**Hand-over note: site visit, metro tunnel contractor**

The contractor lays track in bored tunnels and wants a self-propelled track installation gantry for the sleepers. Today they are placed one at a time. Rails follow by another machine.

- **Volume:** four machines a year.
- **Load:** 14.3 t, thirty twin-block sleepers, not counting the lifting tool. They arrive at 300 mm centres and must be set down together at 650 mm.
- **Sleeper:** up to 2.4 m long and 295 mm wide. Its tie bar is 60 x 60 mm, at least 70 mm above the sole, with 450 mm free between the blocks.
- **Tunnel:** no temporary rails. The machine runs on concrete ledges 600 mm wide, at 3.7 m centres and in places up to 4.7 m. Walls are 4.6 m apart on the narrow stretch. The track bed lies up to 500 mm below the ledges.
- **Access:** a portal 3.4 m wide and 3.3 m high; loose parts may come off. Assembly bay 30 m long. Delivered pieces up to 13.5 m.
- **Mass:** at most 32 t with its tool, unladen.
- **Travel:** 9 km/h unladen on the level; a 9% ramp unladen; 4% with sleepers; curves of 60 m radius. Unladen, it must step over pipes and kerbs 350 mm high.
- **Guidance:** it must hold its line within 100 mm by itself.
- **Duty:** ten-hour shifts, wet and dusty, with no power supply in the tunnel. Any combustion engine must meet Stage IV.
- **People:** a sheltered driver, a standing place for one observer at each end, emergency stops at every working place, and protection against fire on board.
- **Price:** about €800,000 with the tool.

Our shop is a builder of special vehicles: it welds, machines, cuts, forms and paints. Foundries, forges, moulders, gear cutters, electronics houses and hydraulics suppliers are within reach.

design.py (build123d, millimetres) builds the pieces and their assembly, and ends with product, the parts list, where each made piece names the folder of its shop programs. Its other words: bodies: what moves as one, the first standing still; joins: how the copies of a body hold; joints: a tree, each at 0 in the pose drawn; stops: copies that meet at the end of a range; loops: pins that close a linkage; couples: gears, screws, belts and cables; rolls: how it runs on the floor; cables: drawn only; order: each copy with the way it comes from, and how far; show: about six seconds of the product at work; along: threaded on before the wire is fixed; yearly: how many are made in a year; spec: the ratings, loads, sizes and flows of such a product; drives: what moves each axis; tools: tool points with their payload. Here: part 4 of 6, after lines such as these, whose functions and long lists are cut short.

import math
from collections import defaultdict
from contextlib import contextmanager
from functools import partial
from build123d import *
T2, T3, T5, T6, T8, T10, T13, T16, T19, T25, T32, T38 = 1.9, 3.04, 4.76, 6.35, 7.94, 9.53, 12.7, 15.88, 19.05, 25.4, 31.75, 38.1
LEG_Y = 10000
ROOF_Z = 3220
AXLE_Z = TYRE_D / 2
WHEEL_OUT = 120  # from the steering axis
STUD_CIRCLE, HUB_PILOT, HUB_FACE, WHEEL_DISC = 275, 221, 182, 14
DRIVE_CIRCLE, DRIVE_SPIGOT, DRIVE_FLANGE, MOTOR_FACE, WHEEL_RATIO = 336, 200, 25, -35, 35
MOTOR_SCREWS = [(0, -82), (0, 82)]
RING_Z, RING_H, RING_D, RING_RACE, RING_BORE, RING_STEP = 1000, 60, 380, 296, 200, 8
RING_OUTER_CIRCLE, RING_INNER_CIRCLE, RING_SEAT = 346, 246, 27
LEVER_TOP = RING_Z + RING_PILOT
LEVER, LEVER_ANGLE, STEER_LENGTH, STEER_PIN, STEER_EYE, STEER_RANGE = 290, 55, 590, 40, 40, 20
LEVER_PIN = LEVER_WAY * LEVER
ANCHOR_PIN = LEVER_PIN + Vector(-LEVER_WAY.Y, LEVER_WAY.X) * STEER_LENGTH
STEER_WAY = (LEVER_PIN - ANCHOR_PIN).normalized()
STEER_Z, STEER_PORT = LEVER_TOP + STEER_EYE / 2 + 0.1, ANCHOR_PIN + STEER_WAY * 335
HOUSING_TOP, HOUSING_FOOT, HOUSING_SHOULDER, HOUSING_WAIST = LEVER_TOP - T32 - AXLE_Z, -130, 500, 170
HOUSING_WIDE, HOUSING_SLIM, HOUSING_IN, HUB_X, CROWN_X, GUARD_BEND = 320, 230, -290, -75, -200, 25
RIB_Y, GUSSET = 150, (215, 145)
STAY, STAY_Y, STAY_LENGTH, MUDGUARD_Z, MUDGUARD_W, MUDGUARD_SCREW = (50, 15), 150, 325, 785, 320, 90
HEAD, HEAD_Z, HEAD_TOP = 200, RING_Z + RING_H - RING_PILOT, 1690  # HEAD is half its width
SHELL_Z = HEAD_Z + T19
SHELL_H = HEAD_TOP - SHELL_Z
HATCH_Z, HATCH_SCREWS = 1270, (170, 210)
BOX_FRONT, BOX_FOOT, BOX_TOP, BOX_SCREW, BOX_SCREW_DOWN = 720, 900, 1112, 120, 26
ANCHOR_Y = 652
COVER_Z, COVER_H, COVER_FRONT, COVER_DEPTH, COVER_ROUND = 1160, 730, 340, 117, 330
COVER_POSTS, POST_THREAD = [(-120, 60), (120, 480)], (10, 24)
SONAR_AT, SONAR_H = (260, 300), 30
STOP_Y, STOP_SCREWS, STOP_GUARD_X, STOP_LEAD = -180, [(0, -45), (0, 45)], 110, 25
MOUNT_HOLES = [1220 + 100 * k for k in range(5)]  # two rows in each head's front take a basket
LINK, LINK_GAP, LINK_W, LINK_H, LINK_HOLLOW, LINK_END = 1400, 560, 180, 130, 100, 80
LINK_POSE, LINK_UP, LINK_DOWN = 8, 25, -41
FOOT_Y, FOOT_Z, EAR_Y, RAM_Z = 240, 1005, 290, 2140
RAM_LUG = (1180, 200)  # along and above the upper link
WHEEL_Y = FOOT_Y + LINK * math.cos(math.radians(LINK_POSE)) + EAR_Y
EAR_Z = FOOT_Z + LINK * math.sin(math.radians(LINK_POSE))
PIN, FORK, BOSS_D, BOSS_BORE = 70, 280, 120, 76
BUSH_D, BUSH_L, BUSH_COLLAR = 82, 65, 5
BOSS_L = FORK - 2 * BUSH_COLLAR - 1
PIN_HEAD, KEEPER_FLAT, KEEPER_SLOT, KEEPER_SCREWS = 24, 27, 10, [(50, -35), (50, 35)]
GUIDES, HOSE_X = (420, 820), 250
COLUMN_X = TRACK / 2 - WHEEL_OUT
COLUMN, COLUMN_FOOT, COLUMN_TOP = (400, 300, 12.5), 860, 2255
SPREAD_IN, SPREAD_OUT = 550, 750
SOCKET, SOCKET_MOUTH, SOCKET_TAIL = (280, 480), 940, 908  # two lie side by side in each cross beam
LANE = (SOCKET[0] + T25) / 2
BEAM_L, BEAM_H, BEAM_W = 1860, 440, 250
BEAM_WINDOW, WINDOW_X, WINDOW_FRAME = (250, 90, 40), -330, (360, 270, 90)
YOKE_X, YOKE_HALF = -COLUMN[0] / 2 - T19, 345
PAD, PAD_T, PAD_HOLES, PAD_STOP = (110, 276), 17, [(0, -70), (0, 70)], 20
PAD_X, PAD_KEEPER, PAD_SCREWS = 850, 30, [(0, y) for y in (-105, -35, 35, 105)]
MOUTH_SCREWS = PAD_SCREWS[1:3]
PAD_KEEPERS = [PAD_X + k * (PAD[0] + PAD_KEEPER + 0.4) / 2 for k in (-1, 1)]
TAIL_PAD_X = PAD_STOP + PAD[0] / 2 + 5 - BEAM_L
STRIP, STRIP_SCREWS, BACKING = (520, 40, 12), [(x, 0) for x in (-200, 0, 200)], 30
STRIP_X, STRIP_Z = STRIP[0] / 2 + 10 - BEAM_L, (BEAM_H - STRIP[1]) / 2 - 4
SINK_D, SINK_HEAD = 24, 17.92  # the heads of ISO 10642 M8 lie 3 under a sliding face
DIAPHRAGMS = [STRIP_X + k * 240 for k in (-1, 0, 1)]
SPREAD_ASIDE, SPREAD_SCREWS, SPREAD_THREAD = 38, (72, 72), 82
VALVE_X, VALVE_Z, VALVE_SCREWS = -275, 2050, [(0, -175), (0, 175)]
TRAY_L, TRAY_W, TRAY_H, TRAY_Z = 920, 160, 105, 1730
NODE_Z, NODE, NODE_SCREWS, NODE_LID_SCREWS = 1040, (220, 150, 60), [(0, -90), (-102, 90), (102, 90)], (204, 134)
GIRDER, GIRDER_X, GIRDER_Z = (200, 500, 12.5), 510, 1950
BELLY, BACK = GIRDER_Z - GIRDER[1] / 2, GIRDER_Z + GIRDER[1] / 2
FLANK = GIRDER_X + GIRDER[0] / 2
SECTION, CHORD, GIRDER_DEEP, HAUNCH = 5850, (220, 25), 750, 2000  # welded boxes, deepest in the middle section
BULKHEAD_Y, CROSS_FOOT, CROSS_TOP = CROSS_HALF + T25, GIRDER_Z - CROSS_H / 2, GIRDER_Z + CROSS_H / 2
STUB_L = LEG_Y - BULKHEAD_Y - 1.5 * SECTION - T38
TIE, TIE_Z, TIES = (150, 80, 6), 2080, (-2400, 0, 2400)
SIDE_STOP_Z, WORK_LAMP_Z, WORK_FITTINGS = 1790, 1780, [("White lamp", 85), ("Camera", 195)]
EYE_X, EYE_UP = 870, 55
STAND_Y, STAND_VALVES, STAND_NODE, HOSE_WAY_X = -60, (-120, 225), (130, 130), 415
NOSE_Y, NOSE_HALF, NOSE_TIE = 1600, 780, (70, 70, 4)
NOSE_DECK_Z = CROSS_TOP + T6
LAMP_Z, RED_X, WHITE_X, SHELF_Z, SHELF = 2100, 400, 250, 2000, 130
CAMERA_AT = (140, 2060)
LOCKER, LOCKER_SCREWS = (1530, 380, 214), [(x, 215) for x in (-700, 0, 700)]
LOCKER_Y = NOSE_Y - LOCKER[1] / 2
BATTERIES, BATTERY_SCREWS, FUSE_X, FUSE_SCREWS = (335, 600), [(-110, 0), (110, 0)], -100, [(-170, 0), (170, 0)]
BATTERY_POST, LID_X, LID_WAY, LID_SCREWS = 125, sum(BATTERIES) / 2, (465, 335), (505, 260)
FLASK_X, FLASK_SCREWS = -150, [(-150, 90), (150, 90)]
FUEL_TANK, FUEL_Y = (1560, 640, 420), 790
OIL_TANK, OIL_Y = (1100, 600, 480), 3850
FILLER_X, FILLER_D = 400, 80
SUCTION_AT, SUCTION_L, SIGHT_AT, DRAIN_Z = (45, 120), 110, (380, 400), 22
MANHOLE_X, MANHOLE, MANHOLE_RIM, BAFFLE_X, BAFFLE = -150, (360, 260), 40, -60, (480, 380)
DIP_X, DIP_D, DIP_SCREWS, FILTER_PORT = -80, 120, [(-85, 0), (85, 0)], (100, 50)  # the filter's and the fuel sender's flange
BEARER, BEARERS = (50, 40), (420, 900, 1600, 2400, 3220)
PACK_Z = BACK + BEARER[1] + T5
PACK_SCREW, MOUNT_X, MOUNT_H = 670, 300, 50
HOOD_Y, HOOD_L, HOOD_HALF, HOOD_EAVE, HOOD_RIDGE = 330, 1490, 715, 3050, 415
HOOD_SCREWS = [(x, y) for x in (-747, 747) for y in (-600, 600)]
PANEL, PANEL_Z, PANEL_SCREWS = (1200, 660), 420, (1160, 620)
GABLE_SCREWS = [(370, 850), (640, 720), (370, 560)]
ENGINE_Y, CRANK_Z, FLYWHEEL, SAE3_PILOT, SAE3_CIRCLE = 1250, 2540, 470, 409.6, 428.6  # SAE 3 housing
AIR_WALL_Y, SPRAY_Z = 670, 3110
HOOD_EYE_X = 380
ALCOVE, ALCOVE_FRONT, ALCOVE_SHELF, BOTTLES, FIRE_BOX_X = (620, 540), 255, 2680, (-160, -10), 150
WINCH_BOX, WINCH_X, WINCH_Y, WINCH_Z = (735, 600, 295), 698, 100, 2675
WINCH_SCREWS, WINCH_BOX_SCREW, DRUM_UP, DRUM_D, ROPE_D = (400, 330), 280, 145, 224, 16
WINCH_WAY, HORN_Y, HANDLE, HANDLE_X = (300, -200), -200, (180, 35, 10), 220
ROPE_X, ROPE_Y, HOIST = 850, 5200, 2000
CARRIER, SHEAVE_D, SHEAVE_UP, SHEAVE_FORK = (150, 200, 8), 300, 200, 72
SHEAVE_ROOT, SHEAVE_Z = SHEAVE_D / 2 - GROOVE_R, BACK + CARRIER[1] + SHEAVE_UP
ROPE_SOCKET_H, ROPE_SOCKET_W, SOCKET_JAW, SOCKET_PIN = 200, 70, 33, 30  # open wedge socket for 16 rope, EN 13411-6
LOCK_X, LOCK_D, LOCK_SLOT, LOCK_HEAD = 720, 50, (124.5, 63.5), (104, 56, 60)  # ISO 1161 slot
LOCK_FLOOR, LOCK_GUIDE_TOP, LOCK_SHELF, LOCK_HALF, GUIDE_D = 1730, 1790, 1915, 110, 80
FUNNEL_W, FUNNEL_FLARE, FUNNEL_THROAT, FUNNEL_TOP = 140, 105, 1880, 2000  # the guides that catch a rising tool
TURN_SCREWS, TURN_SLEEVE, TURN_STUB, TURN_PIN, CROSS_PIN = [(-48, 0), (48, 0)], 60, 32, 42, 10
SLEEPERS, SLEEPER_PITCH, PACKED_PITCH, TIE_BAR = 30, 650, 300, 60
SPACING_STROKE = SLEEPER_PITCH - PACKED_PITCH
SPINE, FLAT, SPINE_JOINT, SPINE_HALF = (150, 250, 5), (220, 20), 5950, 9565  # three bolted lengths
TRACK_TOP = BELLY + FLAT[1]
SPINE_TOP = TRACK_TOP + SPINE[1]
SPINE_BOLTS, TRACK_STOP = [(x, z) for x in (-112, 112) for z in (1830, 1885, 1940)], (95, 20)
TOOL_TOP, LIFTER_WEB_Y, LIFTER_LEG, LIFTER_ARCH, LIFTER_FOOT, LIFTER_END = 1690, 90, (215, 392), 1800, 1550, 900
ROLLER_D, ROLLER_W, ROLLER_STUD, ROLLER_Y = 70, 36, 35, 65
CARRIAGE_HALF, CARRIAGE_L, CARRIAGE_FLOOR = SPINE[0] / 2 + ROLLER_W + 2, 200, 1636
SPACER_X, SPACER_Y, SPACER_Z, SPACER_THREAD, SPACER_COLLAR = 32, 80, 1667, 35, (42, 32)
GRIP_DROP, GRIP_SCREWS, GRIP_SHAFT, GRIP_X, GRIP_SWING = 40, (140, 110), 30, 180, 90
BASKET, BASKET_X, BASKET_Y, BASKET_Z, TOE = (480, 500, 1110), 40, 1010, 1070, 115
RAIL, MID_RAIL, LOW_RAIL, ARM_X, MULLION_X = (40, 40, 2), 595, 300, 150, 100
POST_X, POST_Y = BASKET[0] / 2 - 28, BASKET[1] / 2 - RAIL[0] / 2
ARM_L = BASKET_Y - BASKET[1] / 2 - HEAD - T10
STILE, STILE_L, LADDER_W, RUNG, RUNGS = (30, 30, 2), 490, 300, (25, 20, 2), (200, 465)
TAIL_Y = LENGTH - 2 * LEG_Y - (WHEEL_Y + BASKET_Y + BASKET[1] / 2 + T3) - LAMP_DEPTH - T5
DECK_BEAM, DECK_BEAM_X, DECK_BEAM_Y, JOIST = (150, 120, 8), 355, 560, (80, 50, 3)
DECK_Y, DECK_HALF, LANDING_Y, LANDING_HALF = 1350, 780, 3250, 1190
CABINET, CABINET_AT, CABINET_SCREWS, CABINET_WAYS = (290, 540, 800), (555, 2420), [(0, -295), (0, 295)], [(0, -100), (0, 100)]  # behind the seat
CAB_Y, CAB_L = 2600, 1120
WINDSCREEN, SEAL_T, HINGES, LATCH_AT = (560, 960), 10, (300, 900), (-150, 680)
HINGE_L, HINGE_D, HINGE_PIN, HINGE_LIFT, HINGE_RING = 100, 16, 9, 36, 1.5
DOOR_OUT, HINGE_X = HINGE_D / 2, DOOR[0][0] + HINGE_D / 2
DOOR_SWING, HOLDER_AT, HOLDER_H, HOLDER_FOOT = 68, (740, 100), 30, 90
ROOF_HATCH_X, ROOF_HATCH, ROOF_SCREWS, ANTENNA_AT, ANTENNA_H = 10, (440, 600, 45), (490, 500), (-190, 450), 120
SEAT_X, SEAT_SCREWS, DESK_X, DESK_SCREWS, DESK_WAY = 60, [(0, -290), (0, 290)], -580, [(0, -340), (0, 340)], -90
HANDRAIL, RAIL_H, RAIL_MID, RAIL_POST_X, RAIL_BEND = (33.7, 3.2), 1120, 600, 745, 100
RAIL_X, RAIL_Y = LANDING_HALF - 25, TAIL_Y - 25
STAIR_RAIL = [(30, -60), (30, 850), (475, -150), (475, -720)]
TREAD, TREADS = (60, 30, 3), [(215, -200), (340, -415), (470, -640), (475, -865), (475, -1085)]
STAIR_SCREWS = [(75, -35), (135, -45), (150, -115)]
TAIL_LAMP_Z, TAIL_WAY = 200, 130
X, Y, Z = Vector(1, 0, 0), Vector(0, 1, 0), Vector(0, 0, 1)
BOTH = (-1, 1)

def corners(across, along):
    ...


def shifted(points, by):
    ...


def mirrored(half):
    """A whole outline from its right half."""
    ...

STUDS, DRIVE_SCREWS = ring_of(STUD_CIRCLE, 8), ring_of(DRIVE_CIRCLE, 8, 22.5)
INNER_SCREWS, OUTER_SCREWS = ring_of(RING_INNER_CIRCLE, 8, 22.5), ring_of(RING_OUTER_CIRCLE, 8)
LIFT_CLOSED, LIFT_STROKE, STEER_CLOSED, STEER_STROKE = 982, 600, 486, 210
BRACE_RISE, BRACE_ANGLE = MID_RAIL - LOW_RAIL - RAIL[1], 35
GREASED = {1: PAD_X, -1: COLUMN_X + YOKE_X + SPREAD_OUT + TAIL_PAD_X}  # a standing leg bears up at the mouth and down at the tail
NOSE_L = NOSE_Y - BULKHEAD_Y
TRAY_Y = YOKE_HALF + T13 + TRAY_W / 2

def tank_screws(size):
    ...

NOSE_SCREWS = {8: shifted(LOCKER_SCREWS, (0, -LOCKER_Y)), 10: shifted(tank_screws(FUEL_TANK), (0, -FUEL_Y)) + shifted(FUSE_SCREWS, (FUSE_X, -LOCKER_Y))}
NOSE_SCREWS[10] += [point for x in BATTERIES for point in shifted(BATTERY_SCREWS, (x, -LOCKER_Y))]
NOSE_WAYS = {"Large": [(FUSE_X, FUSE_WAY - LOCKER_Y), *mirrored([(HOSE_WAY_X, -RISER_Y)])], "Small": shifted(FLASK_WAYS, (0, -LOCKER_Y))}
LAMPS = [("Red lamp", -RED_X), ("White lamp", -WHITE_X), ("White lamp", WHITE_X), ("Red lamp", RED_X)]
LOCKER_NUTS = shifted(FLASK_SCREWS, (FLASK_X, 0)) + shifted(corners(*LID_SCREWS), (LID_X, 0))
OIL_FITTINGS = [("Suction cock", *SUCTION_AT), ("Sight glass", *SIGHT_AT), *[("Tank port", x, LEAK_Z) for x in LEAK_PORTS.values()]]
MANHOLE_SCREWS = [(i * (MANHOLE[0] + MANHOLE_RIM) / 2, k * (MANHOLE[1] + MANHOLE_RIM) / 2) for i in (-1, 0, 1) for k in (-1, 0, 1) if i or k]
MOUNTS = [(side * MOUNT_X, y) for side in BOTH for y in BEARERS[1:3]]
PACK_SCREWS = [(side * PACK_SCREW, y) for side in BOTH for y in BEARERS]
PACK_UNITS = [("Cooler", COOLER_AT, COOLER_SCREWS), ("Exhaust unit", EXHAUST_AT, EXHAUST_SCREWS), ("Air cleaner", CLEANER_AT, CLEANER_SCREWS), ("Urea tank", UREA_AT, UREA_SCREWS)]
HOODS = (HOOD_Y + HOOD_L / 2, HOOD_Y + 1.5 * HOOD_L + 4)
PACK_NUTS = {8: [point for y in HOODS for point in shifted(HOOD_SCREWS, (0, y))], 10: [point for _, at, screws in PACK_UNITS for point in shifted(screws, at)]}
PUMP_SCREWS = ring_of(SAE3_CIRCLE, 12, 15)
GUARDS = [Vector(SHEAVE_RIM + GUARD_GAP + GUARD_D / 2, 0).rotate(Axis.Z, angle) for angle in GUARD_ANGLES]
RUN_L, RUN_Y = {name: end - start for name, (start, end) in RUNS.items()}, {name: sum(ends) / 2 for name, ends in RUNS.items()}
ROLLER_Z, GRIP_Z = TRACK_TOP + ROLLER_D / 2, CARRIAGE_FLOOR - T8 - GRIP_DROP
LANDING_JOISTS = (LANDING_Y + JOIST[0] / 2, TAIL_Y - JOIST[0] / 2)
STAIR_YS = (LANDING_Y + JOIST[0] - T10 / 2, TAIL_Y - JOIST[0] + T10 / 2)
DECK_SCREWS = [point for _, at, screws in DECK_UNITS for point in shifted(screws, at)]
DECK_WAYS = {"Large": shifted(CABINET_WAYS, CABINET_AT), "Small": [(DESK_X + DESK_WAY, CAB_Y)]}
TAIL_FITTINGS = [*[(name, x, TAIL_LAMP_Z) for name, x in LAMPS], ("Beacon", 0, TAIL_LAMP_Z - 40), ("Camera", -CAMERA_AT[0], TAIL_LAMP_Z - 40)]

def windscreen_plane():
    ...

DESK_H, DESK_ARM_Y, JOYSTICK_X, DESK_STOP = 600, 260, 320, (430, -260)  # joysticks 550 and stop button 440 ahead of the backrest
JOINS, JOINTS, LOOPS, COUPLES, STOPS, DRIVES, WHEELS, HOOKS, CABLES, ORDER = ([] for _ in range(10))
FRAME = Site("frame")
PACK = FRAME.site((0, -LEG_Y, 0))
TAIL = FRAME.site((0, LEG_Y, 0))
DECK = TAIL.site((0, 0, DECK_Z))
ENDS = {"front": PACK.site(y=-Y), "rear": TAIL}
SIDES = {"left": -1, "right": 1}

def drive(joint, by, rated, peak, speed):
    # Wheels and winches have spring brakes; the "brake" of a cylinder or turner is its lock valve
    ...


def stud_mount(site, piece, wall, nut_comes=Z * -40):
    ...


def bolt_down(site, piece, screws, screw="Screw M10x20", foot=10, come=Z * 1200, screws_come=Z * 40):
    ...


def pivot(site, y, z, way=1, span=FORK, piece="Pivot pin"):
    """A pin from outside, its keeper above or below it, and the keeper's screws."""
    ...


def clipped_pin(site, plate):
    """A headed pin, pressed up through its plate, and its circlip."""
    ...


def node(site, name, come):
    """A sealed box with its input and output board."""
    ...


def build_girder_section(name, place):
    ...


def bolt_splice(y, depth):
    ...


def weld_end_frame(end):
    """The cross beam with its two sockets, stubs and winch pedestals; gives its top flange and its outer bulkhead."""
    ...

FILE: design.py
def weld_nose(end, top, bulkhead):
    webs = [end.put("Nose web", (side * (FLANK - T10 / 2), BULKHEAD_Y, BELLY + T13), Y * 100, weld=bulkhead) for side in BOTH]
    for side, web in zip(BOTH, webs):
        end.put("Nose flange", (side * (FLANK - T10 / 2), NOSE_Y - NOSE_L / 2, BELLY + T13 / 2), Z * -200, weld=[web, bulkhead])
    for y, z in ((750, 1770), (1100, 1905)):
        end.put("Nose tie", (0, y, z), Z * 600, y=X, weld=webs)
    floor = PACK.site((0, 0, NOSE_DECK_Z))
    with floor.bench("nose deck", Y * -1400):
        deck = floor.put("Nose deck", (0, 0, -T6 / 2), weld=[*webs, bulkhead])
        for d, points in NOSE_SCREWS.items():
            floor.captive_nuts(d, points, T6, deck)
    PACK.put("Lamp panel", (0, -NOSE_Y, SHELF_Z), Y * -100, weld=webs)
    alcove = PACK.put("Alcove", (0, -ALCOVE_FRONT, CROSS_TOP), Z * 600, weld=top)
    SHELF_SITE.put("Alcove shelf", come=Z * 600, weld=alcove)
    PACK.put("Alcove roof", (0, ALCOVE[1] / 2 - ALCOVE_FRONT, ROOF_Z - T3 / 2), weld=alcove)


SHELF_SITE = PACK.site((0, 130 - ALCOVE_FRONT, ALCOVE_SHELF))
ROOF_SITE = TAIL.site((0, CAB_Y, ROOF_Z))
DOORWAY = DECK.site((0, CAB_Y + CAB_L / 2 + T3 + DOOR_OUT, 0))
OPEN_DOOR = DOORWAY.site((HINGE_X, 0, 0), X.rotate(Axis.Z, -DOOR_SWING), Y.rotate(Axis.Z, -DOOR_SWING))
HOLDER_SITE = OPEN_DOOR.site((-HOLDER_AT[0], T3 / 2 + HOLDER_H, HOLDER_AT[1]), Z, -X, -Y)


def weld_cab_end(bulkhead):
    beams = []
    for side in BOTH:
        x = side * DECK_BEAM_X
        gussets = [TAIL.put("Deck gusset", (x + k * (DECK_BEAM[0] + T10) / 2, BULKHEAD_Y, BELLY), Y * 100, weld=bulkhead) for k in BOTH]
        beams.append(TAIL.put("Deck beam", (x, (DECK_BEAM_Y + TAIL_Y) / 2, BELLY + DECK_BEAM[1] / 2), Z * -300, weld=gussets))
        TAIL.put("Deck beam cap", (x, TAIL_Y + T5 / 2, BELLY + DECK_BEAM[1] / 2), Y * 100, weld=beams[-1])
    under = -T5 - JOIST[1] / 2
    joists = [DECK.put("Deck joist", (0, y, under), y=X, weld=beams) for y in (DECK_Y + 100, CAB_Y - CAB_L / 2, CAB_Y + 200)]
    landing_joists = [DECK.put("Landing joist", (0, y, under), y=X, weld=beams) for y in LANDING_JOISTS]
    with DECK.bench("cab deck", Z * 300):
        deck = DECK.put("Cab deck", weld=joists)
        DECK.captive_nuts(10, DECK_SCREWS, T5, deck)
    landing = DECK.put("Landing", (0, (LANDING_Y + TAIL_Y) / 2, -T5 / 2), weld=[*landing_joists, deck])
    with DECK.bench("cab shell", Z * 300):
        shell = DECK.put("Cab shell", (0, CAB_Y, 0), weld=deck)
        ROOF_SITE.site((ROOF_HATCH_X, 0)).captive_nuts(6, corners(*ROOF_SCREWS), T3, shell)
    DECK.put("Cab window wall", (0, CAB_Y - (CAB_L + T3) / 2, 0), Z * 1500, weld=[shell, deck])
    wall = DECK.put("Cab door wall", (0, CAB_Y + (CAB_L + T3) / 2, 0), Z * 1500, weld=[shell, deck])
    for z in HINGES:
        DOORWAY.put("Hinge pin half", (HINGE_X, -DOOR_OUT, z), Y * 100, y=Z, z=Y, weld=wall)
        DOORWAY.put("Hinge ring", (HINGE_X, -DOOR_OUT, z), Z * 60, y=Z, z=Y)
    with DECK.bench("end railing", Z * 1500):
        hoop = DECK.put("End hoop", (0, RAIL_Y, 0), weld=landing)
        posts = [DECK.put("Rail post", (side * RAIL_POST_X, RAIL_Y, 0), Z * -100, weld=[landing, hoop]) for side in BOTH]
        DECK.put("Long knee rail", (-RAIL_POST_X, RAIL_Y, RAIL_MID), Z * -700, z=X, weld=posts)
        for side, post in zip(BOTH, posts):
            DECK.put("Short knee rail", (side * RAIL_POST_X, RAIL_Y, RAIL_MID), Z * -700, z=X * side, weld=[post, hoop])
    DECK.put("Tail board", (0, TAIL_Y + T5 / 2, 0), Y * 100, weld=landing_joists[1])
    HOLDER_SITE.put("Holder tab", come=X * 200, weld=landing)
    for side_name, side in SIDES.items():
        half = DECK.site(x=X * side)
        with half.bench(f"{side_name} railing", Z * 1500):
            hoop = half.put("Side hoop", (0, LANDING_Y + 30, 0), weld=landing)
            half.put("Short knee rail", (RAIL_POST_X, LANDING_Y + 30, RAIL_MID), Z * -700, z=X, weld=hoop)
        for k, y, joist in zip(BOTH, STAIR_YS, landing_joists):
            half.put("Stair bracket", (LANDING_HALF, y - k * (T10 + T13) / 2, 0), X * 300, weld=joist)


def fit_stair(side_name):
    """Bolted, to come off for shipping and narrow ways."""
    stair = DECK.site((SIDES[side_name] * LANDING_HALF, 0, 0), X * SIDES[side_name])
    with stair.bench(f"{side_name} stair", X * 300):
        stringers = [stair.put("Stair stringer", (0, STAIR_YS[0], 0))]
        treads = [stair.put("Stair tread", (x, sum(STAIR_YS) / 2, z), Y * 100, weld=stringers) for x, z in TREADS]
        stringers.append(stair.put("Stair stringer", (0, STAIR_YS[1], 0), Y * 100, weld=treads))
        for k, y, stringer in zip(BOTH, STAIR_YS, stringers):
            line = stair.site((0, y + k * (T10 + HANDRAIL[0]) / 2, 0))
            rail = line.put("Stair rail", come=Y * 100 * k, weld=stringer)
            line.bring([line.copy("Rail cap", (x, 0, z - T3 / 2), weld=rail) for x, z in STAIR_RAIL[::3]], Z * -50)
    for k, y in zip(BOTH, STAIR_YS):
        stair.site((0, y, 0), X, Z, Y * k).screws("Screw M12x25", STAIR_SCREWS, T10 / 2, Z * 40)


def build_link(site, name, upper):
    """A welded box link with its bushes; the site is its pivot on the column."""
    with site.bench(name, Y * 300):
        flat = (LINK_W - T10) / 2
        sides = [site.put("Link side", (-flat, LINK / 2, 0))]
        inside = [site.put("Link boss", (0, y, 0), X * 300, z=X, weld=sides) for y in (0, LINK)]
        inside += [site.put("Link flange", (0, LINK / 2, k * (LINK_HOLLOW + T8) / 2), Z * 100 * k, weld=sides + inside) for k in BOTH]
        sides.append(site.put("Link side", (flat, LINK / 2, 0), X * 100, weld=inside))
        if upper:
            for k, side in zip(BOTH, sides):
                site.put("Ram lug", (k * (LINK_W + T19) / 2, *RAM_LUG), X * 100 * k, weld=side)
            for y in GUIDES:
                site.put("Hose guide", (0, y, 0), X * 100, weld=sides[1])
        for y, boss in zip((0, LINK), inside):
            for k in BOTH:
                site.put("Pivot bush", (k * BOSS_L / 2, y, 0), X * 100 * k, z=X * -k, press=boss)
        site.screws("Grease nipple", [(0, 0), (0, LINK)], BOSS_D / 2)


def build_head(head, name, basket):
    with head.bench(f"{name} head", Z * 1200):
        base = head.put("Head base", (0, 0, HEAD_Z))
        back = head.put("Head back", (0, T16 / 2 - HEAD, SHELL_Z + SHELL_H / 2), weld=base)
        shell = head.put(f"Head shell {head.hand}", (0, 0, SHELL_Z), Y * 500, weld=[base, back])
        wall = head.put("Head side", (HEAD - T8 / 2, 0, SHELL_Z), X * 100, weld=[base, back, shell])
        top = head.put("Head top", (0, 0, HEAD_TOP + T10 / 2), weld=[shell, back, wall])
        for side in BOTH:
            head.put("Head ear", (side * (FORK + T19) / 2, -EAR_Y, EAR_Z), Y * -200, weld=[back, top])
        head.put("Lifting eye", (0, 80, HEAD_TOP + T10), weld=top)
        cheeks = [head.put("Steering box cheek", (side * (HEAD + T8 / 2), 0, 0), X * 100 * side, weld=[base, shell]) for side in BOTH]
        box = head.put("Steering box", (0, 0, BOX_FOOT), Y * 300, weld=cheeks)
        anchor = head.put("Steering anchor", (0, ANCHOR_Y, LEVER_TOP - T32 / 2), Z * -200, weld=box)
        for (y, z), plate in zip(COVER_POSTS, (wall, shell)):
            head.put("Cover post", (HEAD + COVER_DEPTH, y, COVER_Z + z), X * 100, z=X, weld=plate)
        if basket:
            build_basket(head, name)
        head.put("Head hatch", (-HEAD - T3 / 2, 0, HATCH_Z), X * -100)
        head.site((-HEAD, 0, HATCH_Z), Y, Z, -X).screws("Screw M6x12", corners(*HATCH_SCREWS), T3)
    return anchor


def basket_stop(head):
    """On the basket's inner top rail, at the observer's hand."""
    return head.site((BASKET_X, BASKET_Y - POST_Y, BASKET_Z + BASKET[2] + T13), Y, -X)


def build_basket(head, name):
    site = head.site((BASKET_X, BASKET_Y, BASKET_Z))
    top = BASKET[2] - RAIL[1] / 2
    with site.bench(f"{name} basket", Y * 800):
        floor = site.put("Basket floor")
        posts = {(i, k): site.put("Basket post", (i * POST_X, k * POST_Y, (T3 + BASKET[2] - RAIL[1]) / 2), y=Z, weld=floor) for i in BOTH for k in BOTH}
        across = lambda piece, k, z, *more: site.put(piece, (0, k * POST_Y, z), Y * 100 * k, y=X, weld=[posts[-1, k], posts[1, k], *more])
        tops = [across("Basket top rail", k, top) for k in BOTH]
        basket_stop(head).put("Stop pad", weld=tops[0])
        mids = [across("Basket cross rail", k, MID_RAIL) for k in BOTH]
        low = across("Basket cross rail", -1, LOW_RAIL)
        sill = across("Basket cross rail", 1, T3 + RAIL[1] / 2, floor)  # carries the ladder
        site.put("Basket lower mullion", (MULLION_X, POST_Y, (T3 + MID_RAIL + RAIL[1] / 2) / 2), Y * 100, y=Z, weld=[sill, mids[1]])
        site.put("Basket upper mullion", (MULLION_X, POST_Y, (MID_RAIL + top) / 2), Y * 100, y=Z, weld=[tops[1], mids[1]])
        site.put("Basket toe board", (0, (BASKET[1] + T3) / 2, TOE / 2), Y * 100, weld=floor)
        stiles = []
        for i in BOTH:
            site.put("Basket side rail", (i * POST_X, 0, top), X * 100 * i, weld=tops)
            site.put("Basket side rail", (i * POST_X, 0, MID_RAIL), X * 100 * i, weld=[posts[i, -1], posts[i, 1]])
            truss = head.site((i * ARM_X, HEAD + T10 + ARM_L / 2, BASKET_Z))
            arms = [truss.put("Basket arm", (0, 0, z), Y * -100, weld=rail) for z, rail in ((LOW_RAIL, low), (MID_RAIL, mids[0]))]
            head.put("Basket flange", (i * ARM_X, HEAD + T10 / 2, 0), Y * -100, weld=arms)
            truss.tilted((0, 0, (LOW_RAIL + MID_RAIL) / 2), BRACE_ANGLE).put("Basket brace", come=X * 200 * i, weld=arms)
            stiles.append(site.put("Ladder stile", (i * LADDER_W / 2, POST_Y, -STILE_L / 2), Z * -100, y=Z, weld=floor))
        for drop in RUNGS:
            site.put("Ladder rung", (0, POST_Y, -drop), Y * 100, y=X, weld=stiles)
        site.put("Ladder stirrup", (0, POST_Y, -STILE_L), Z * -100, weld=stiles)
    head.site((0, HEAD, 0), X, Z, Y).screws("Screw M10x20", mirrored([(ARM_X, z) for z in MOUNT_HOLES]), T10, Z * 30)


def build_housing(carrier, name):
    axle = carrier.site((0, 0, AXLE_Z))
    with carrier.bench(f"{name} wheel housing", Z * -150):
        plate = axle.put("Hub plate", (HUB_X - T25 / 2, 0, 0))
        crown = axle.put("Crown plate", (0, 0, HOUSING_TOP - T25 / 2), weld=plate)
        ribs = [axle.put("Housing rib", (0, k * RIB_Y, 0), X * -300, weld=[plate, crown]) for k in BOTH]
        for k in BOTH:
            axle.put("Crown gusset", (HUB_X, k * RIB_Y, HOUSING_TOP - T25), X * 300, weld=[plate, crown])
        guard = axle.put("Housing guard", come=X * -300, weld=[plate, crown, *ribs])
        for way in BOTH:
            half = axle.site(y=Y * way)
            half.put(f"Housing side {half.hand}", come=Y * 200, weld=[plate, guard, crown])
        lever = carrier.put(f"Steering lever {carrier.hand}", (0, 0, LEVER_TOP), weld=crown)
        carrier.put("Mudguard stay", (WHEEL_OUT, STAY_Y, MUDGUARD_Z - STAY[1] / 2), X * 400, weld=plate)
    carrier.screws("Cap screw M16x80", INNER_SCREWS, AXLE_Z + HOUSING_TOP - T25, [Z * -100, X * 500], -Z)
    clipped_pin(carrier.site(LEVER_PIN + Z * (LEVER_TOP - T32)), lever)


def build_wheel(carrier, name):
    face = carrier.site((HUB_X, 0, AXLE_Z), Z, Y, X)
    wheel, rotor = face.site(body=f"{name} wheel"), face.site(body=f"{name} rotor")
    reducer = [face.copy("Reducer spindle"), wheel.copy("Reducer hub"), rotor.copy("Reducer sun shaft")]
    motor = [face.copy("Wheel motor case", (0, 0, MOTOR_FACE)), rotor.copy("Wheel motor rotor", (0, 0, MOTOR_FACE))]
    with face.bench(f"{name} wheel drive", Z * 600):
        face.bring(reducer, Z * 100)
        face.bring(motor, Z * -100)
        face.screws("Cap screw M12x30", MOTOR_SCREWS, MOTOR_FACE - 14, Z * -200, -Z)
    face.screws("Cap screw M16x50", DRIVE_SCREWS, DRIVE_FLANGE, Z * 400)
    tyre, rim = (wheel.copy(piece, (0, 0, WHEEL_OUT - HUB_X)) for piece in ("Tyre", "Rim"))
    wheel.bring([tyre, rim], Z * 400)
    wheel.screws("Nut M20", STUDS, HUB_FACE + WHEEL_DISC, Z * 250)
    bolt_down(carrier.site((WHEEL_OUT, STAY_Y, MUDGUARD_Z)), "Mudguard", mirrored([(MUDGUARD_SCREW, 0)]), "Screw M8x16", T3, X * 400)
    forward = Z * face.way(Z).X
    wheel.joint(f"{name} wheel", "hinge", carrier, forward)
    rotor.joint(f"{name} rotor", "hinge", carrier, forward)
    COUPLES.append({"follows": f"{name} rotor", "drive": f"{name} wheel", "ratio": -WHEEL_RATIO, "between": [reducer[2], reducer[1]], "unit": True})
    drive(f"{name} wheel", motor, 4000, 5000, 456)  # 28 cm3 at 350 bar through 35:1; 76 rpm is 10 km/h
    WHEELS.append([f"{name} wheel", tyre])


def build_arm(side, name, outer, basket):
    """One wheel's parallelogram, head, steering and drive; side has y pointing from the column to the wheel."""
    lower = side.tilted((0, FOOT_Y, FOOT_Z), LINK_POSE, f"{name} lower link")
    upper = side.tilted((0, FOOT_Y, FOOT_Z + LINK_GAP), LINK_POSE, f"{name} upper link")
    head = side.site((0, WHEEL_Y, 0), body=f"{name} head")
    carrier = head.site(body=f"{name} wheel housing")
    for link, z in ((lower, FOOT_Z), (upper, FOOT_Z + LINK_GAP)):
        build_link(link, link.body, link is upper)
        pivot(side, FOOT_Y, z)
    anchor = build_head(head, name, basket)
    pivot(head, -EAR_Y, EAR_Z)
    pivot(head, -EAR_Y, EAR_Z + LINK_GAP, -1)
    upper.joint(f"{name} lift", "hinge", side, X * (1 if side.hand == "right" else -1), range=[LINK_DOWN - LINK_POSE, LINK_UP - LINK_POSE])
    lower.joint(f"{name} lower link", "hinge", side, X)
    head.site((0, -EAR_Y, EAR_Z + LINK_GAP)).joint(f"{name} head", "hinge", upper, X)
    lower.loop(head, (0, LINK, 0), X)

    reach = Vector(0, *RAM_LUG).rotate(Axis.X, LINK_POSE) + Z * (FOOT_Z + LINK_GAP - RAM_Z)
    way = reach.normalized()
    barrel = side.site((0, FOOT_Y, RAM_Z), X.cross(way), X, way, f"{name} lift barrel")
    ram = barrel.site((0, 0, reach.length - LIFT_CLOSED), body=f"{name} lift rod")
    cylinder = [barrel.copy("Lift barrel"), ram.copy("Lift rod")]
    side.bring(cylinder, Z * 500)
    pivot(side, FOOT_Y, RAM_Z)
    pivot(upper, *RAM_LUG, -1, LINK_W, "Rod pin")
    barrel.joint(f"{name} lift barrel", "hinge", side, Y)
    ram.joint(f"{name} lift rod", "slide", barrel, Z, range=[LIFT_CLOSED - reach.length, LIFT_CLOSED + LIFT_STROKE - reach.length])
    ram.loop(upper, (0, 0, LIFT_CLOSED), Y)
    drive(f"{name} lift", cylinder, 92000, 114000, 1.7)  # 200 and 250 bar on the shortest arm, 373 mm

    ring = [head.copy("Slewing ring outer", (0, 0, RING_Z)), carrier.copy("Slewing ring inner", (0, 0, RING_Z))]
    head.bring(ring, Z * -300)
    head.screws("Cap screw M16x50", OUTER_SCREWS, RING_Z + RING_SEAT, Z * -200, -Z)
    steerer = head.site(ANCHOR_PIN + Z * STEER_Z, Z.cross(STEER_WAY), Z, STEER_WAY, f"{name} steering barrel")
    ram = steerer.site((0, 0, STEER_LENGTH - STEER_CLOSED), body=f"{name} steering rod")
    cylinder = [steerer.copy("Steering barrel"), ram.copy("Steering rod")]
    head.bring(cylinder, [Y * -86, Z * -300])
    clipped_pin(head.site(ANCHOR_PIN + Z * (LEVER_TOP - T32)), anchor)
    build_housing(carrier, name)
    carrier.site((0, 0, RING_Z + RING_H / 2)).joint(f"{name} steer", "hinge", head, Z, range=[-STEER_RANGE, STEER_RANGE])
    steerer.joint(f"{name} steering barrel", "hinge", head, Y)
    ram.joint(f"{name} steering rod", "slide", steerer, Z, range=[STEER_CLOSED - STEER_LENGTH, STEER_CLOSED + STEER_STROKE - STEER_LENGTH])
    ram.loop(carrier, (0, 0, STEER_CLOSED), Y)
    drive(f"{name} steer", cylinder, 6000, 7000, 8)  # 60 and 70 bar on the rod's side
    build_wheel(carrier, name)

    lid = head.site((0, BOX_FRONT, BOX_TOP))
    with lid.bench(f"{name} steering box lid", [Z * 60, X * -500]):
        sheet = lid.put("Steering box lid")
        lid.site((0, STOP_Y, T3)).captive_nuts(6, STOP_SCREWS, T3, sheet)
        for k in BOTH:
            lid.put("Stop guard", (k * STOP_GUARD_X, STOP_Y, T3), weld=sheet)
    lid.site((0, 0, -BOX_SCREW_DOWN), X, Z, Y).screws("Screw M8x16", mirrored([(BOX_SCREW, 0)]), T3, Z * 20)
    stop_station(lid.site((0, STOP_Y, T3)))
    if basket:
        stop_station(basket_stop(head))
    cover = head.site((HEAD + COVER_DEPTH + T3, 0, COVER_Z), Y, Z, X)
    with head.bench(f"{name} hose cover", X * 200):
        face = head.put("Hose cover face", (HEAD + COVER_DEPTH + T3 / 2, 0, COVER_Z))
        head.put("Hose cover band", (HEAD + COVER_DEPTH / 2 + 1, 0, COVER_Z), X * -100, weld=face)
        if outer:
            stud_mount(cover.site(SONAR_AT, Y, X), "Ultrasonic sensor", T3)
    cover.screws("Screw M10x20", COVER_POSTS, 0)
    return upper, barrel, head, steerer, carrier


def stop_station(site):
    site.bring([site.copy("Stop station"), site.copy("Stop button")], Z * 100)
    site.screws("Screw M6x16", STOP_SCREWS, 6)


def shimmed(site, kind, t, screw, screws):
    """A wear pad or strip, screwed on over its shim."""
    site.put(f"{kind.title()} shim", come=Z * 40)
    site.put(f"Wear {kind}", (0, 0, T2 + t), Z * 40)
    site.screws(screw, screws, T2 + t - (SINK_D - SINK_HEAD) / 2, Z * 45)


def build_leg(end, end_name, side_name):
    name, way = f"{end_name} {side_name}", SIDES[side_name]
    socket = end.site((0, way * LANE, GIRDER_Z), X * way, Y * way)
    leg = end.site((way * COLUMN_X, 0, 0), X * way, body=f"{name} leg")
    beam = socket.site((COLUMN_X + YOKE_X, 0, 0), body=leg.body)
    base = socket.site((-SOCKET_TAIL, SPREAD_ASIDE, 0), Y, Z, X)
    cylinder = [base.copy("Spread barrel"), base.site(body=leg.body).copy("Spread rod", (0, 0, SPREAD_IN))]
    base.bring(cylinder, Z * 2000)
    base.screws("Screw M20x60", corners(*SPREAD_SCREWS), -T32, Z * -100, -Z)
    with leg.bench(leg.body, X * (BEAM_L + 100)):
        column = leg.put("Column", (0, 0, (COLUMN_FOOT + COLUMN_TOP) / 2), y=Z)
        for k, z in ((-1, COLUMN_FOOT), (1, COLUMN_TOP)):
            leg.put("Column cap", (0, 0, z + k * T10 / 2), Z * 100 * k, weld=column)
        for k in BOTH:
            lugs = [leg.copy("Column lug", (i * (FORK + T19) / 2, k * FOOT_Y, z), x=X * k, weld=column) for i in BOTH for z in (FOOT_Z, FOOT_Z + LINK_GAP, RAM_Z)]
            leg.bring(lugs, Y * 100 * k)
        yoke = beam.put("Yoke plate", (T19 / 2, -LANE, 0), X * -100, weld=column)
        webs = [beam.put("Beam web", (0, k * (BEAM_W - T10) / 2, 0), X * -100, weld=yoke) for k in BOTH]
        beam.put("Rod seat", (-T25 / 2, 0, 0), Z * 500, weld=[yoke, *webs])
        for x in DIAPHRAGMS:
            beam.put("Beam diaphragm", (x, 0, 0), Z * 500, weld=webs)
        for i, web in zip(BOTH, webs):
            beam.put("Window frame", (WINDOW_X, i * (BEAM_W + T8) / 2, 0), Y * 100 * i, weld=web)
        for k in BOTH:
            edge = beam.site((0, 0, k * (BEAM_H / 2 - T13)), z=Z * k)
            bars = [edge.put("Strip backing", (STRIP_X, i * (BEAM_W / 2 - T10 - BACKING / 2), 0), Z * 100, weld=web) for i, web in zip(BOTH, webs)]
            flange = edge.put("Beam flange", (0, 0, T13 / 2), Z * 100, weld=[yoke, *webs, *bars])
            for i in BOTH:
                edge.put("Pad stop", (TAIL_PAD_X + i * (PAD[0] + PAD_STOP + 1) / 2, 0, 1.5 * T13), Z * 100, weld=flange)
        plate = leg.put("Valve plate", (VALVE_X, YOKE_HALF + T13 / 2, VALVE_Z), Y * 100, weld=yoke)
        leg.put("Hose tray", (VALVE_X + 85 - TRAY_L / 2, TRAY_Y, TRAY_Z), Y * 100, weld=plate)
        for k in BOTH:
            shimmed(beam.site((TAIL_PAD_X, 0, k * BEAM_H / 2), z=Z * k), "pad", PAD_T, "Sunk screw M8x30", PAD_HOLES)
            for i in BOTH:
                shimmed(beam.site((STRIP_X, i * BEAM_W / 2, k * STRIP_Z), X, Z, Y * i), "strip", STRIP[2], "Sunk screw M8x35", STRIP_SCREWS)
    beam.put("Rod nut", (T19, SPREAD_ASIDE, 0), X * 500, z=X)
    for k in BOTH:
        wall = socket.site((0, 0, k * SOCKET[1] / 2), z=Z * k)
        for x in PAD_KEEPERS:
            wall.put("Pad keeper", (x, 0, -T13 / 2), X * 300)
            wall.screws("Screw M12x50", shifted(PAD_SCREWS, (x, 0)), T38)
            if x < PAD_X:
                wall.put("Pad shim", (PAD_X, 0, 0), X * 300, z=-Z)
                wall.put("Mouth pad", (PAD_X, 0, -T2 - PAD_T), X * 300, z=-Z)
                wall.screws("Screw M8x50", shifted(MOUTH_SCREWS, (PAD_X, 0)), T38)
        wall.screws("Grease nipple", shifted(PAD_HOLES, (GREASED[k], 0)), T38)
    bolt_down(leg.site((VALVE_X, YOKE_HALF + T13, VALVE_Z), X, Z, Y), "Valve block", VALVE_SCREWS, come=Z * 300)
    board = node(leg.site((COLUMN[0] / 2, 0, NODE_Z), Y, Z, X), name, Z * 200)
    socket.site((PAD_X, 0, 0), body=leg.body).joint(f"{name} spread", "slide", FRAME, X, range=[-SPREAD_IN, SPREAD_OUT])
    STOPS.extend({"joint": f"{name} spread", "at": at, "between": cylinder} for at in (-SPREAD_IN, SPREAD_OUT))
    drive(f"{name} spread", cylinder, 190000, 210000, 40)  # pulling at 225 and 250 bar; its relief holds the push to the same
    arms = {k: build_arm(leg.site(y=Y * k), f"{name} {which}", k > 0, k > 0 > way) for which, k in (("outer", 1), ("inner", -1))}
    return leg, board, arms


def build_tank(site, kind, size, screw, unit, fittings=()):
    inside = site.site((0, 0, T5))
    manhole = inside.site((MANHOLE_X, 0, size[2]))
    with site.bench(f"{kind.lower()} tank", Z * 900):
        floor = site.put(f"{kind} tank floor")
        shell = inside.put(f"{kind} tank shell", weld=floor)
        inside.put("Tank baffle", (BAFFLE_X, T3 - size[1] / 2, 0), X * size[0], weld=[floor, shell])
        for side in BOTH:
            end = inside.site((side * (size[0] / 2 - 8), 0, 0), X * side)
            plate = end.put(f"{kind} tank end", come=X * 100, weld=[floor, shell])
            end.put("Drain cock", (T3 / 2, 0, DRAIN_Z), X * 100, z=X, weld=plate)
        inside.put("Tank filler", (FILLER_X, 0, size[2]), weld=shell)
        for name, x, z in fittings:
            inside.put(name, (x, -size[1] / 2, z), Y * -300, z=-Y, weld=shell)
        manhole.put("Manhole frame", weld=shell)
        bolt_down(manhole.site((0, 0, T13)), "Manhole cover", MANHOLE_SCREWS, "Screw M8x20", T8, Z * 100)
        bolt_down(manhole.site((DIP_X, 0, T13 + T8)), unit, DIP_SCREWS, "Screw M8x16", 8, Z * 500)
    site.screws(screw, tank_screws(size), T5)


LOCKER_SITE = PACK.site((0, -LOCKER_Y, NOSE_DECK_Z))
LAMP_SITE = PACK.site((0, -NOSE_Y - T5, 0), X, Z, -Y)
TAIL_LAMP_SITE = DECK.site((0, TAIL_Y + T5, 0), X, Z, Y)
NOSE_FITTINGS = [*[(name, x, LAMP_Z) for name, x in LAMPS], ("Camera", *CAMERA_AT)]
BEACON_SITE = PACK.site((0, -NOSE_Y - SHELF / 2 - 5, SHELF_Z + T5))

def fit_nose():
    for size, points in NOSE_WAYS.items():
        PACK.site((0, 0, NOSE_DECK_Z)).grommets(size, points, "Nose deck-1")
    for name, x, z in NOSE_FITTINGS:
        stud_mount(LAMP_SITE.site((x, z)), name, T5)
    stud_mount(BEACON_SITE, "Beacon", T5)
    for name, x in zip(("Fire bottle", "Fire bottle", "Fire release"), (*BOTTLES, FIRE_BOX_X)):
        SHELF_SITE.put(name, (x, 0, 0), [Z * 28, Y * -400])
        SHELF_SITE.put("Nut M12", (x, 0, -T5), Z * -25, z=-Z)
    build_tank(PACK.site((0, -FUEL_Y, NOSE_DECK_Z)), "Fuel", FUEL_TANK, "Screw M10x25", "Fuel gauge")
    for x in BATTERIES:
        bolt_down(LOCKER_SITE.site((x, 0)), "Battery", BATTERY_SCREWS, "Screw M10x30")
    bolt_down(LOCKER_SITE.site((FUSE_X, 0)), "Fuse box", FUSE_SCREWS, "Screw M10x30")
    roof = LOCKER_SITE.site((0, 0, LOCKER[2]))
    with LOCKER_SITE.bench("locker", Z * 600):
        locker = LOCKER_SITE.put("Locker")
        roof.captive_nuts(6, LOCKER_NUTS, T3, locker)
        for side in BOTH:
            LOCKER_SITE.put("Locker end", (side * (LOCKER[0] / 2 - 6), 0, 0), X * 100 * side, weld=locker)
    LOCKER_SITE.screws("Screw M8x20", LOCKER_SCREWS, T3, Z * 600)
    bolt_down(roof.site((FLASK_X, 0)), "Accumulator", FLASK_SCREWS, "Screw M6x16", 6)
    bolt_down(roof.site((LID_X, 0)), "Locker lid", corners(*LID_SCREWS), "Screw M6x12", T3, Z * 300)


def side_stop(half):
    """On a girder's flank, beside the working zone; half is one side of an end."""
    return half.site((FLANK + T13, TIES[2] - LEG_Y, SIDE_STOP_Z), Z, Y, X)


def work_light(half):
    """Looks along the girder at the load."""
    return half.site((FLANK, SECTION + TIES[2] - LEG_Y, WORK_LAMP_Z), X, Z, -Y)


def weld_bearers():
    """Bars across the girders for the power pack and the oil tank, and the tool carrier with its sheave forks, guides and lock brackets."""
    backs = {name: [girder["back"] for girder in GIRDERS[name]] for name in ENDS}
    for y in BEARERS:
        under = ["Girder stub-1", "Girder stub-2"] if y < BULKHEAD_Y + STUB_L else backs["front"]
        PACK.put("Engine bearer" if y in BEARERS[1:3] else "Deck bearer", (0, y, BACK + BEARER[1] / 2), y=X, weld=under)
    for _, y in tank_screws(OIL_TANK)[:2]:
        PACK.put("Tank bearer", (0, OIL_Y + y, BACK + BEARER[1] / 2), y=X, weld=backs["front"])
    for number, (name, end) in enumerate(ENDS.items()):
        carrier = end.site((0, ROPE_Y + SHEAVE_D / 2 - LEG_Y, 0))
        with carrier.bench(f"{name} tool carrier", Z * 300):
            beam = carrier.put("Carrier beam", (0, 0, BACK + CARRIER[1] / 2), y=X, weld=backs[name])
            for side in BOTH:
                fork = carrier.site((side * ROPE_X, 0, SHEAVE_Z), X * side)
                cheeks = [fork.put("Sheave cheek", (k * (SHEAVE_FORK + T19) / 2, 0, 0), weld=beam) for k in BOTH]
                fork.bring([fork.copy("Rope guard", (0, at.X, at.Y), z=X, weld=cheeks) for at in GUARDS], X * 200)
        for side, girder, middle in zip(BOTH, GIRDERS[name], GIRDERS["middle"]):
            half = end.site(x=X * side)
            drop, web = half.site((0, ROPE_Y - LEG_Y, 0)), girder["outer"][1]
            cheeks = [drop.put("Lock cheek", (LOCK_X, k * (LOCK_HALF + T10 / 2), LOCK_FLOOR), X * 400, weld=web) for k in BOTH]
            drop.put("Lock floor", (LOCK_X, 0, LOCK_FLOOR + T19 / 2), X * 400, weld=[*cheeks, web])
            drop.put("Lock shelf", (LOCK_X, 0, LOCK_SHELF - T13 / 2), X * 400, weld=[*cheeks, web])
            for k in BOTH:
                drop.site(y=Y * k).put("Tool guide", (FLANK - GIRDER[0] - FUNNEL_W / 2, 0, 0), [X * -30, Z * -400], weld=girder["inner"][1])
            work_light(half).put("Lamp bracket", come=X * 100, weld=web)
            side_stop(half).put("Stop pad", come=Z * 100, weld=middle["outer"][number])


def fit_working_zone(end, end_name, side_name):
    half = end.site(x=X * SIDES[side_name])
    stop_station(side_stop(half))
    for name, x in WORK_FITTINGS:
        stud_mount(work_light(half).site((x, 0)), name, T8)


def fit_power_pack():
    deck = PACK.site((0, 0, PACK_Z))
    with deck.bench("pack deck", Z * 1200):
        plate = deck.put("Pack deck")
        for d, points in PACK_NUTS.items():
            deck.captive_nuts(d, points, T5, plate)
    deck.screws("Screw M10x20", PACK_SCREWS, 0)
    deck.screws("Engine mount", MOUNTS, 0)
    with PACK.bench("engine and pumps", Z * 1000):
        PACK.put("Engine", (0, ENGINE_Y, CRANK_Z))
        flywheel = PACK.site((0, ENGINE_Y + FLYWHEEL, CRANK_Z))
        flywheel.put("Pump set", come=Y * 100)
        flywheel.site(y=Z, z=Y).screws("Cap screw M10x35", PUMP_SCREWS, 20)
    deck.screws("Screw M12x30", MOUNTS, MOUNT_H + 15)
    for name, at, screws in PACK_UNITS:
        bolt_down(deck.site(at), name, screws, "Screw M10x25")
    build_tank(PACK.site((0, OIL_Y, BACK + BEARER[1])), "Oil", OIL_TANK, "Screw M10x20", "Return filter", OIL_FITTINGS)
    for k, y, piece, wall in zip(BOTH, HOODS, ("Intake hood", "Hood"), ("Hood front", "Hood back")):
        site = deck.site((0, y, 0))
        with site.bench(wall.lower(), Z * 1100):
            hood = site.put(piece)
            if k < 0:
                deck.put("Air wall", (0, AIR_WALL_Y, 0), Y * -500, weld=hood)
            end_wall = site.put(wall, (0, k * (HOOD_L + T3) / 2, 0), Y * 100 * k, weld=hood)
            for side in BOTH:
                half = site.site(x=X * side)
                flank, face = half.site((HOOD_HALF, 0, PANEL_Z), Y, Z, X), half.site((0, -HOOD_L / 2 - T3, 0), X, Z, -Y)
                half.put("Lifting eye", (HOOD_EYE_X, 0, ROOF_Z - PACK_Z), weld=hood)
                flank.captive_nuts(6, corners(*PANEL_SCREWS), T3, hood)
                half.put("Hood panel", (HOOD_HALF + T2 / 2, 0, PANEL_Z), X * 100)
                flank.screws("Screw M6x12", corners(*PANEL_SCREWS), T2)
                if k < 0:
                    face.captive_nuts(6, GABLE_SCREWS, T3, end_wall)
                    half.put("Gable hatch", (0, -HOOD_L / 2 - 1.5 * T3, 0), Y * -100)
                    face.screws("Screw M6x12", GABLE_SCREWS, T3)
        site.screws("Screw M8x20", HOOD_SCREWS, T3)


def fit_winch(end, end_name, side_name):
    name = f"{end_name} {side_name}"
    half = end.site(x=X * SIDES[side_name])
    bed = half.site((WINCH_X, WINCH_Y, WINCH_Z))
    drum = bed.site((0, 0, DRUM_UP), body=f"{name} drum")
    winch = [bed.copy("Winch frame"), drum.copy("Winch drum", z=X)]
    bed.bring(winch, Z * 600)
    bed.screws("Screw M16x35", corners(*WINCH_SCREWS), 14, Z * 600)
    with bed.bench(f"{name} winch cover", Z * 600):
        cover = bed.put("Horn cover" if end_name == "front" else "Winch cover", (0, 0, -T25))
        for k in BOTH:
            bed.put("Winch cover end", (k * (WINCH_BOX[0] / 2 - 6), 0, 0), X * 100 * k, weld=cover)
            bed.put("Cover handle", (k * HANDLE_X, -HORN_Y, WINCH_BOX[2]), weld=cover)
        if end_name == "front":
            stud_mount(bed.site((0, HORN_Y, WINCH_BOX[2])), "Horn", T3)
    for k in BOTH:
        bed.site((0, k * WINCH_BOX[1] / 2, -T25 / 2), X, Z, Y * k).screws("Screw M6x12", mirrored([(WINCH_BOX_SCREW, 0)]), T3, Z * 30)
    fork = half.site((ROPE_X, ROPE_Y + SHEAVE_D / 2 - LEG_Y, SHEAVE_Z))
    sheave = fork.site(body=f"{name} sheave")
    with sheave.bench(sheave.body, Y * 400):
        wheel = sheave.put("Sheave", (BUSH_COLLAR / 2, 0, 0), z=X)
        sheave.put("Pivot bush", ((BUSH_COLLAR - BUSH_L) / 2, 0, 0), X * -100, z=X, press=wheel)
    pivot(fork, 0, 0, -1, SHEAVE_FORK, "Load pin")
    fork.put("Grease nipple", (SHEAVE_FORK / 2 + T19 + PIN_HEAD, 0, 0), X * 50, z=X)
    paying_out = X * (1 if half.hand == "right" else -1)
    drum.joint(f"{name} winch", "hinge", FRAME, paying_out)
    sheave.joint(f"{name} sheave", "hinge", FRAME, paying_out)
    drive(f"{name} winch", winch, 5600, 6900, 43)  # 50 kN on the rope, at 5 m a minute
    return winch


def turner(site, name, body, **more):
    """A quarter-turn actuator on its plate, pinned to the shaft that it turns."""
    shaft = site.site(body=body)
    unit = [site.copy("Turner case"), shaft.copy("Turner shaft")]
    site.bring(unit, Z * 100)
    site.screws("Screw M10x20", TURN_SCREWS, 10)
    shaft.put("Cross pin", (0, 0, -TURN_PIN), Y * -200, z=Y, press=unit[1])
    shaft.joint(name, "hinge", site, **more)
    drive(name, unit, 400, 500, 45)


TOOL = FRAME.site(body="spreader")
ANCHORED = SLEEPERS // 2 - 1
ROW = [FRAME.site((0, (k - (SLEEPERS - 1) / 2) * SLEEPER_PITCH, 0), X * (-1) ** k, body=TOOL.body if k == ANCHORED else f"carriage {k + 1}") for k in range(SLEEPERS)]


def rope_end(end, end_name, side_name):
    return end.site((SIDES[side_name] * ROPE_X, ROPE_Y - LEG_Y, TOOL_TOP), X * SIDES[side_name], body=f"{end_name} {side_name} rope end")


def build_spine():
    halves = {name: TOOL.site(y=Y * k) for name, k in zip(ENDS, BOTH)}
    heights = {"Track": BELLY + FLAT[1] / 2, "End track": BELLY + FLAT[1] / 2, "Spine back": SPINE_TOP + FLAT[1] / 2}
    run = lambda half, piece, *to: half.put(piece, (0, RUN_Y[piece], heights.get(piece, TRACK_TOP + SPINE[1] / 2)), Y * 100, weld=to)
    with TOOL.bench("middle spine", Z * 300):
        other_half = [], [], []
        for half in halves.values():
            track = run(half, "Track", *other_half[0])
            tubes, webs = [run(half, "Spine", track, *other_half[1])], []
            for k, piece in zip(BOTH, ("Spine spacer", "Spine stub")):
                webs.append(half.put("Lifter web", (0, ROPE_Y + k * LIFTER_WEB_Y, 0), Z * 500, weld=[track, tubes[-1]]))
                tubes.append(run(half, piece, track, webs[-1]))
            back = run(half, "Spine back", *tubes, *webs, *other_half[2])
            half.put("Spine flange", (0, SPINE_JOINT - T32 / 2, 0), Y * 100, weld=[track, tubes[-1], back])
            for side in BOTH:
                lifter = half.site((0, ROPE_Y, TOOL_TOP), X * side)
                lifter.put("Rope eye", (ROPE_X, 0, 0), weld=[lifter.put("Lifter top", weld=webs), *webs])
            other_half = [track], tubes[:1], [back]
    for name, half in halves.items():
        with half.bench(f"{name} spine end", Y * 300):
            track = run(half, "End track")
            run(half, "Spine end", track, half.put("Spine flange", (0, SPINE_JOINT + T32 / 2, 0), weld=track))
        face = half.site((0, SPINE_JOINT, 0), X, Z, Y)
        face.screws("Screw M20x100", SPINE_BOLTS, T32, Z * 140)
        for side in BOTH:
            face.screws("Nylon nut M20", [(x, z) for x, z in SPINE_BOLTS if x * side > 0], -T32, [Z * -60, X * 300 * side], -Z)
    ROW[ANCHORED].put("Row anchor", (0, SPACER_Y - (T13 + T16) / 2, 0), Z * -100, weld="Track-1")
    return halves.values()


def spacer(k):
    """Where carriage k holds the barrel of the cylinder that sets its distance to the next."""
    return ROW[k].site((SPACER_X, SPACER_Y + T13 / 2, SPACER_Z), X, Z, Y)


def fit_spacer(k, grip):
    barrel, next_one = spacer(k), ROW[k + 1]
    cylinder = [barrel.copy("Spacing barrel"), barrel.site(body=next_one.body).copy("Spacing rod", (0, 0, SPACING_STROKE))]
    barrel.bring(cylinder, Z * 200)
    barrel.put("Barrel nut", (0, 0, -grip), Z * -200, z=-Z)
    name = f"gap {k + 1} spacing"
    moves, on, opening = (ROW[k], next_one, -Y) if k < ANCHORED else (next_one, ROW[k], Y)
    moves.site((0, 0, TRACK_TOP)).joint(name, "slide", on, opening, range=[-SPACING_STROKE, 0])
    STOPS.extend({"joint": name, "at": at, "between": cylinder} for at in (-SPACING_STROKE, 0))
    drive(name, cylinder, 6500, 7200, 7)  # pulling at 225 and 250 bar; the row's end moves 0.1 m a second


def build_carriage(k):
    """Rolled on from the nearer end of the track."""
    site, way = ROW[k], -1 if k < ANCHORED else 1
    grips = site.site((0, 0, GRIP_Z), X, -Z, Y, f"carriage {k + 1} grips")
    foot = site.site((0, 0, CARRIAGE_FLOOR - T8), z=-Z)
    with site.bench(f"carriage {k + 1}", Y * (way * (SPINE_HALF + 900) - site.origin.Y)):
        saddle = site.put("Carriage")
        site.put("Carriage plate", (0, SPACER_Y, 0), Y * 100, weld=saddle)
        for side in BOTH:
            rollers = [site.copy("Track roller", (side * CARRIAGE_HALF, i * ROLLER_Y, ROLLER_Z), z=X * -side, weld=saddle) for i in BOTH]
            site.bring(rollers, [X * -20 * side, Z * 100])
        unit = [foot.copy("Grip case"), grips.copy("Grip shaft", x=Y, z=X)]
        foot.bring(unit, Z * 100)
        foot.screws("Screw M10x20", corners(*GRIP_SCREWS), 10)
        for side in BOTH:
            hook = grips.put("Grip hook", (side * GRIP_X, 0, 0), X * 60 * side)
            grips.put("Cross pin", (side * GRIP_X, 0, 0), Y * 100, z=Y, press=[hook, unit[1]])
        if k not in (ANCHORED, SLEEPERS - 1):
            fit_spacer(k, T13)
    if k == ANCHORED:
        fit_spacer(k, T13 + T16)
    else:
        gap = k - (way > 0)
        spacer(gap).site(body=ROW[gap + 1].body).put("Nylon nut M12", (0, 0, SLEEPER_PITCH), Z * 60)
    grips.joint(grips.body, "hinge", site, X * (-1) ** k, range=[0, GRIP_SWING])
    drive(grips.body, unit, 40, 50, 45)  # too little to tip a hanging sleeper off its seat


def build_spreader():
    with TOOL.bench("spreader", Z * -600):
        halves = build_spine()
        for k in (*range(ANCHORED, SLEEPERS), *reversed(range(ANCHORED))):
            build_carriage(k)
        for half in halves:
            half.screws("Cap screw M12x30", mirrored([(TRACK_STOP[0], SPINE_HALF - TRACK_STOP[1])]), TRACK_TOP)  # their heads keep the rollers on the track
        for corner in CORNERS:
            socket = rope_end(*corner)
            socket.put("Rope socket")
            socket.put("Socket bolt", (-ROPE_SOCKET_W / 2, 0, EYE_UP), X * -150, z=-X)
            socket.put("Nylon nut M20", (ROPE_SOCKET_W / 2, 0, EYE_UP), X * 100, z=X)


def fit_cab():
    for size, points in DECK_WAYS.items():
        DECK.grommets(size, points, "Cab deck-1")
    DECK.grommets("Small", [(CABINET_AT[0], TAIL_Y - TAIL_WAY)], "Landing-1")
    for side_name in SIDES:
        fit_stair(side_name)
    for name, x, z in TAIL_FITTINGS:
        stud_mount(TAIL_LAMP_SITE.site((x, z)), name, T5, [Z * -150, Y * 1500])
    desk, through_door = DECK.site((DESK_X, CAB_Y)), [Y * 960, Z * 1500]
    with desk.bench("desk", [Z * 140, X * (10 - DESK_X), *through_door]):
        desk.put("Desk")
        stop_station(desk.site((*DESK_STOP, DESK_H)))
    desk.screws("Screw M10x25", DESK_SCREWS, 10, [Z * 140, X * -DESK_X, *through_door])
    inward = [Z * 140, X * -400, Y * (CAB_Y - CABINET_AT[1]), *through_door]
    bolt_down(DECK.site(CABINET_AT), "Control cabinet", CABINET_SCREWS, "Screw M10x25", come=inward, screws_come=inward)
    bolt_down(DECK.site((SEAT_X, CAB_Y)), "Seat", SEAT_SCREWS, "Screw M10x25", come=[Z * 140, X * 30, *through_door], screws_come=[Z * 1000, *through_door])
    stud_mount(HOLDER_SITE, "Door holder", T8)
    bolt_down(ROOF_SITE.site((ROOF_HATCH_X, 0)), "Roof hatch", corners(*ROOF_SCREWS), "Screw M6x12", T3, Z * 100)
    stud_mount(ROOF_SITE.site(ANTENNA_AT), "Antenna", T3, [Z * -300, X * 300, *through_door])
    for k, wall in zip(BOTH, ("Cab window wall-1", "Cab door wall-1")):
        DECK.put("Side glass", (0, CAB_Y + k * (CAB_L / 2 + T3 + 3), 0), Y * 100 * k, glue=wall)
    DECK.put("Door glass", (0, CAB_Y - CAB_L / 2 - T3 - 3, 0), Y * -100, glue="Cab window wall-1")
    screen = windscreen_plane()
    DECK.put("Windscreen", screen.origin + Y * CAB_Y, screen.z_dir * 300, x=screen.x_dir, z=screen.z_dir, glue="Cab shell-1")
    leaf = DOORWAY.site(body="door")
    seat = leaf.site((LATCH_AT[0], T3 / 2, LATCH_AT[1]), -X, Z, Y)
    latch = seat.site(body="door handle")
    with leaf.bench("door", [Z * (HINGE_LIFT + 5), Y * 200]):
        door = leaf.put("Cab door")
        for z in HINGES:
            leaf.put("Hinge socket half", (HINGE_X, -DOOR_OUT, z), X * 100, y=Z, z=Y, weld=door)
        leaf.put("Door seal", (0, -T3 / 2 - SEAL_T, 0), Y * -100, glue=door)
        seat.bring([seat.copy("Latch body"), latch.copy("Latch handle")], Z * 100)
        seat.put("Nut M20", (0, 0, -T3), Z * -100, z=-Z)
    through_window = [Z * -50, X * -300, Z * 300, Y * 1500]
    latch.put("Latch tongue", come=through_window)
    latch.put("Screw M6x12", (0, 0, -27.1), through_window, z=-Z)
    leaf.put("Door glass", (0, T3 / 2 + 3, 0), [Y * 5, X * 100, Y * 100], glue=door)
    leaf.site((HINGE_X, 0, HINGES[0])).joint("door", "hinge", FRAME, -Z, range=[0, DOOR_SWING], after={"door handle": 90})
    latch.joint("door handle", "hinge", leaf, -Z, range=[0, 90], holds_by=["Latch body-1", "Latch handle-1"])
    STOPS.append({"joint": "door", "at": DOOR_SWING, "between": [door, "Door holder-1"]})


CORNERS = [(end, end_name, side_name) for end_name, end in ENDS.items() for side_name in SIDES]
GIRDERS, STANDS = {}, {}

for section, place in (("middle", 0), ("front", -1), ("rear", 1)):
    GIRDERS[section] = build_girder_section(section, place)
    if place:
        bolt_splice(place * SECTION / 2, GIRDER_DEEP)
for (end_name, end), place in zip(ENDS.items(), BOTH):
    with end.bench(f"{end_name} end frame", Y * 300):
        top, bulkhead = weld_end_frame(end)
        if place < 0:
            weld_nose(end, top, bulkhead)
        else:
            weld_cab_end(bulkhead)
    bolt_splice(place * 1.5 * SECTION, GIRDER[1])
weld_bearers()
for end_name, end in ENDS.items():
    stand, over_bearer = end.site((0, STAND_Y, CROSS_TOP), X, Z, -Y), [Z * 90, Y * 50, Z * 410, Y * 1200]
    bolt_down(stand.site(STAND_VALVES), "Valve block", VALVE_SCREWS, come=over_bearer)
    STANDS[end_name] = node(stand.site(STAND_NODE), end_name, over_bearer)
LEGS = [build_leg(*corner) for corner in CORNERS]
WINCHES = [fit_winch(*corner) for corner in CORNERS]
for corner in CORNERS:
    fit_working_zone(*corner)
fit_nose()
fit_power_pack()
fit_cab()
LOCKS = {f"{end_name} {side} lock": end.site((SIDES[side] * LOCK_X, ROPE_Y - LEG_Y, 0), X * SIDES[side]) for end, end_name, side in CORNERS}
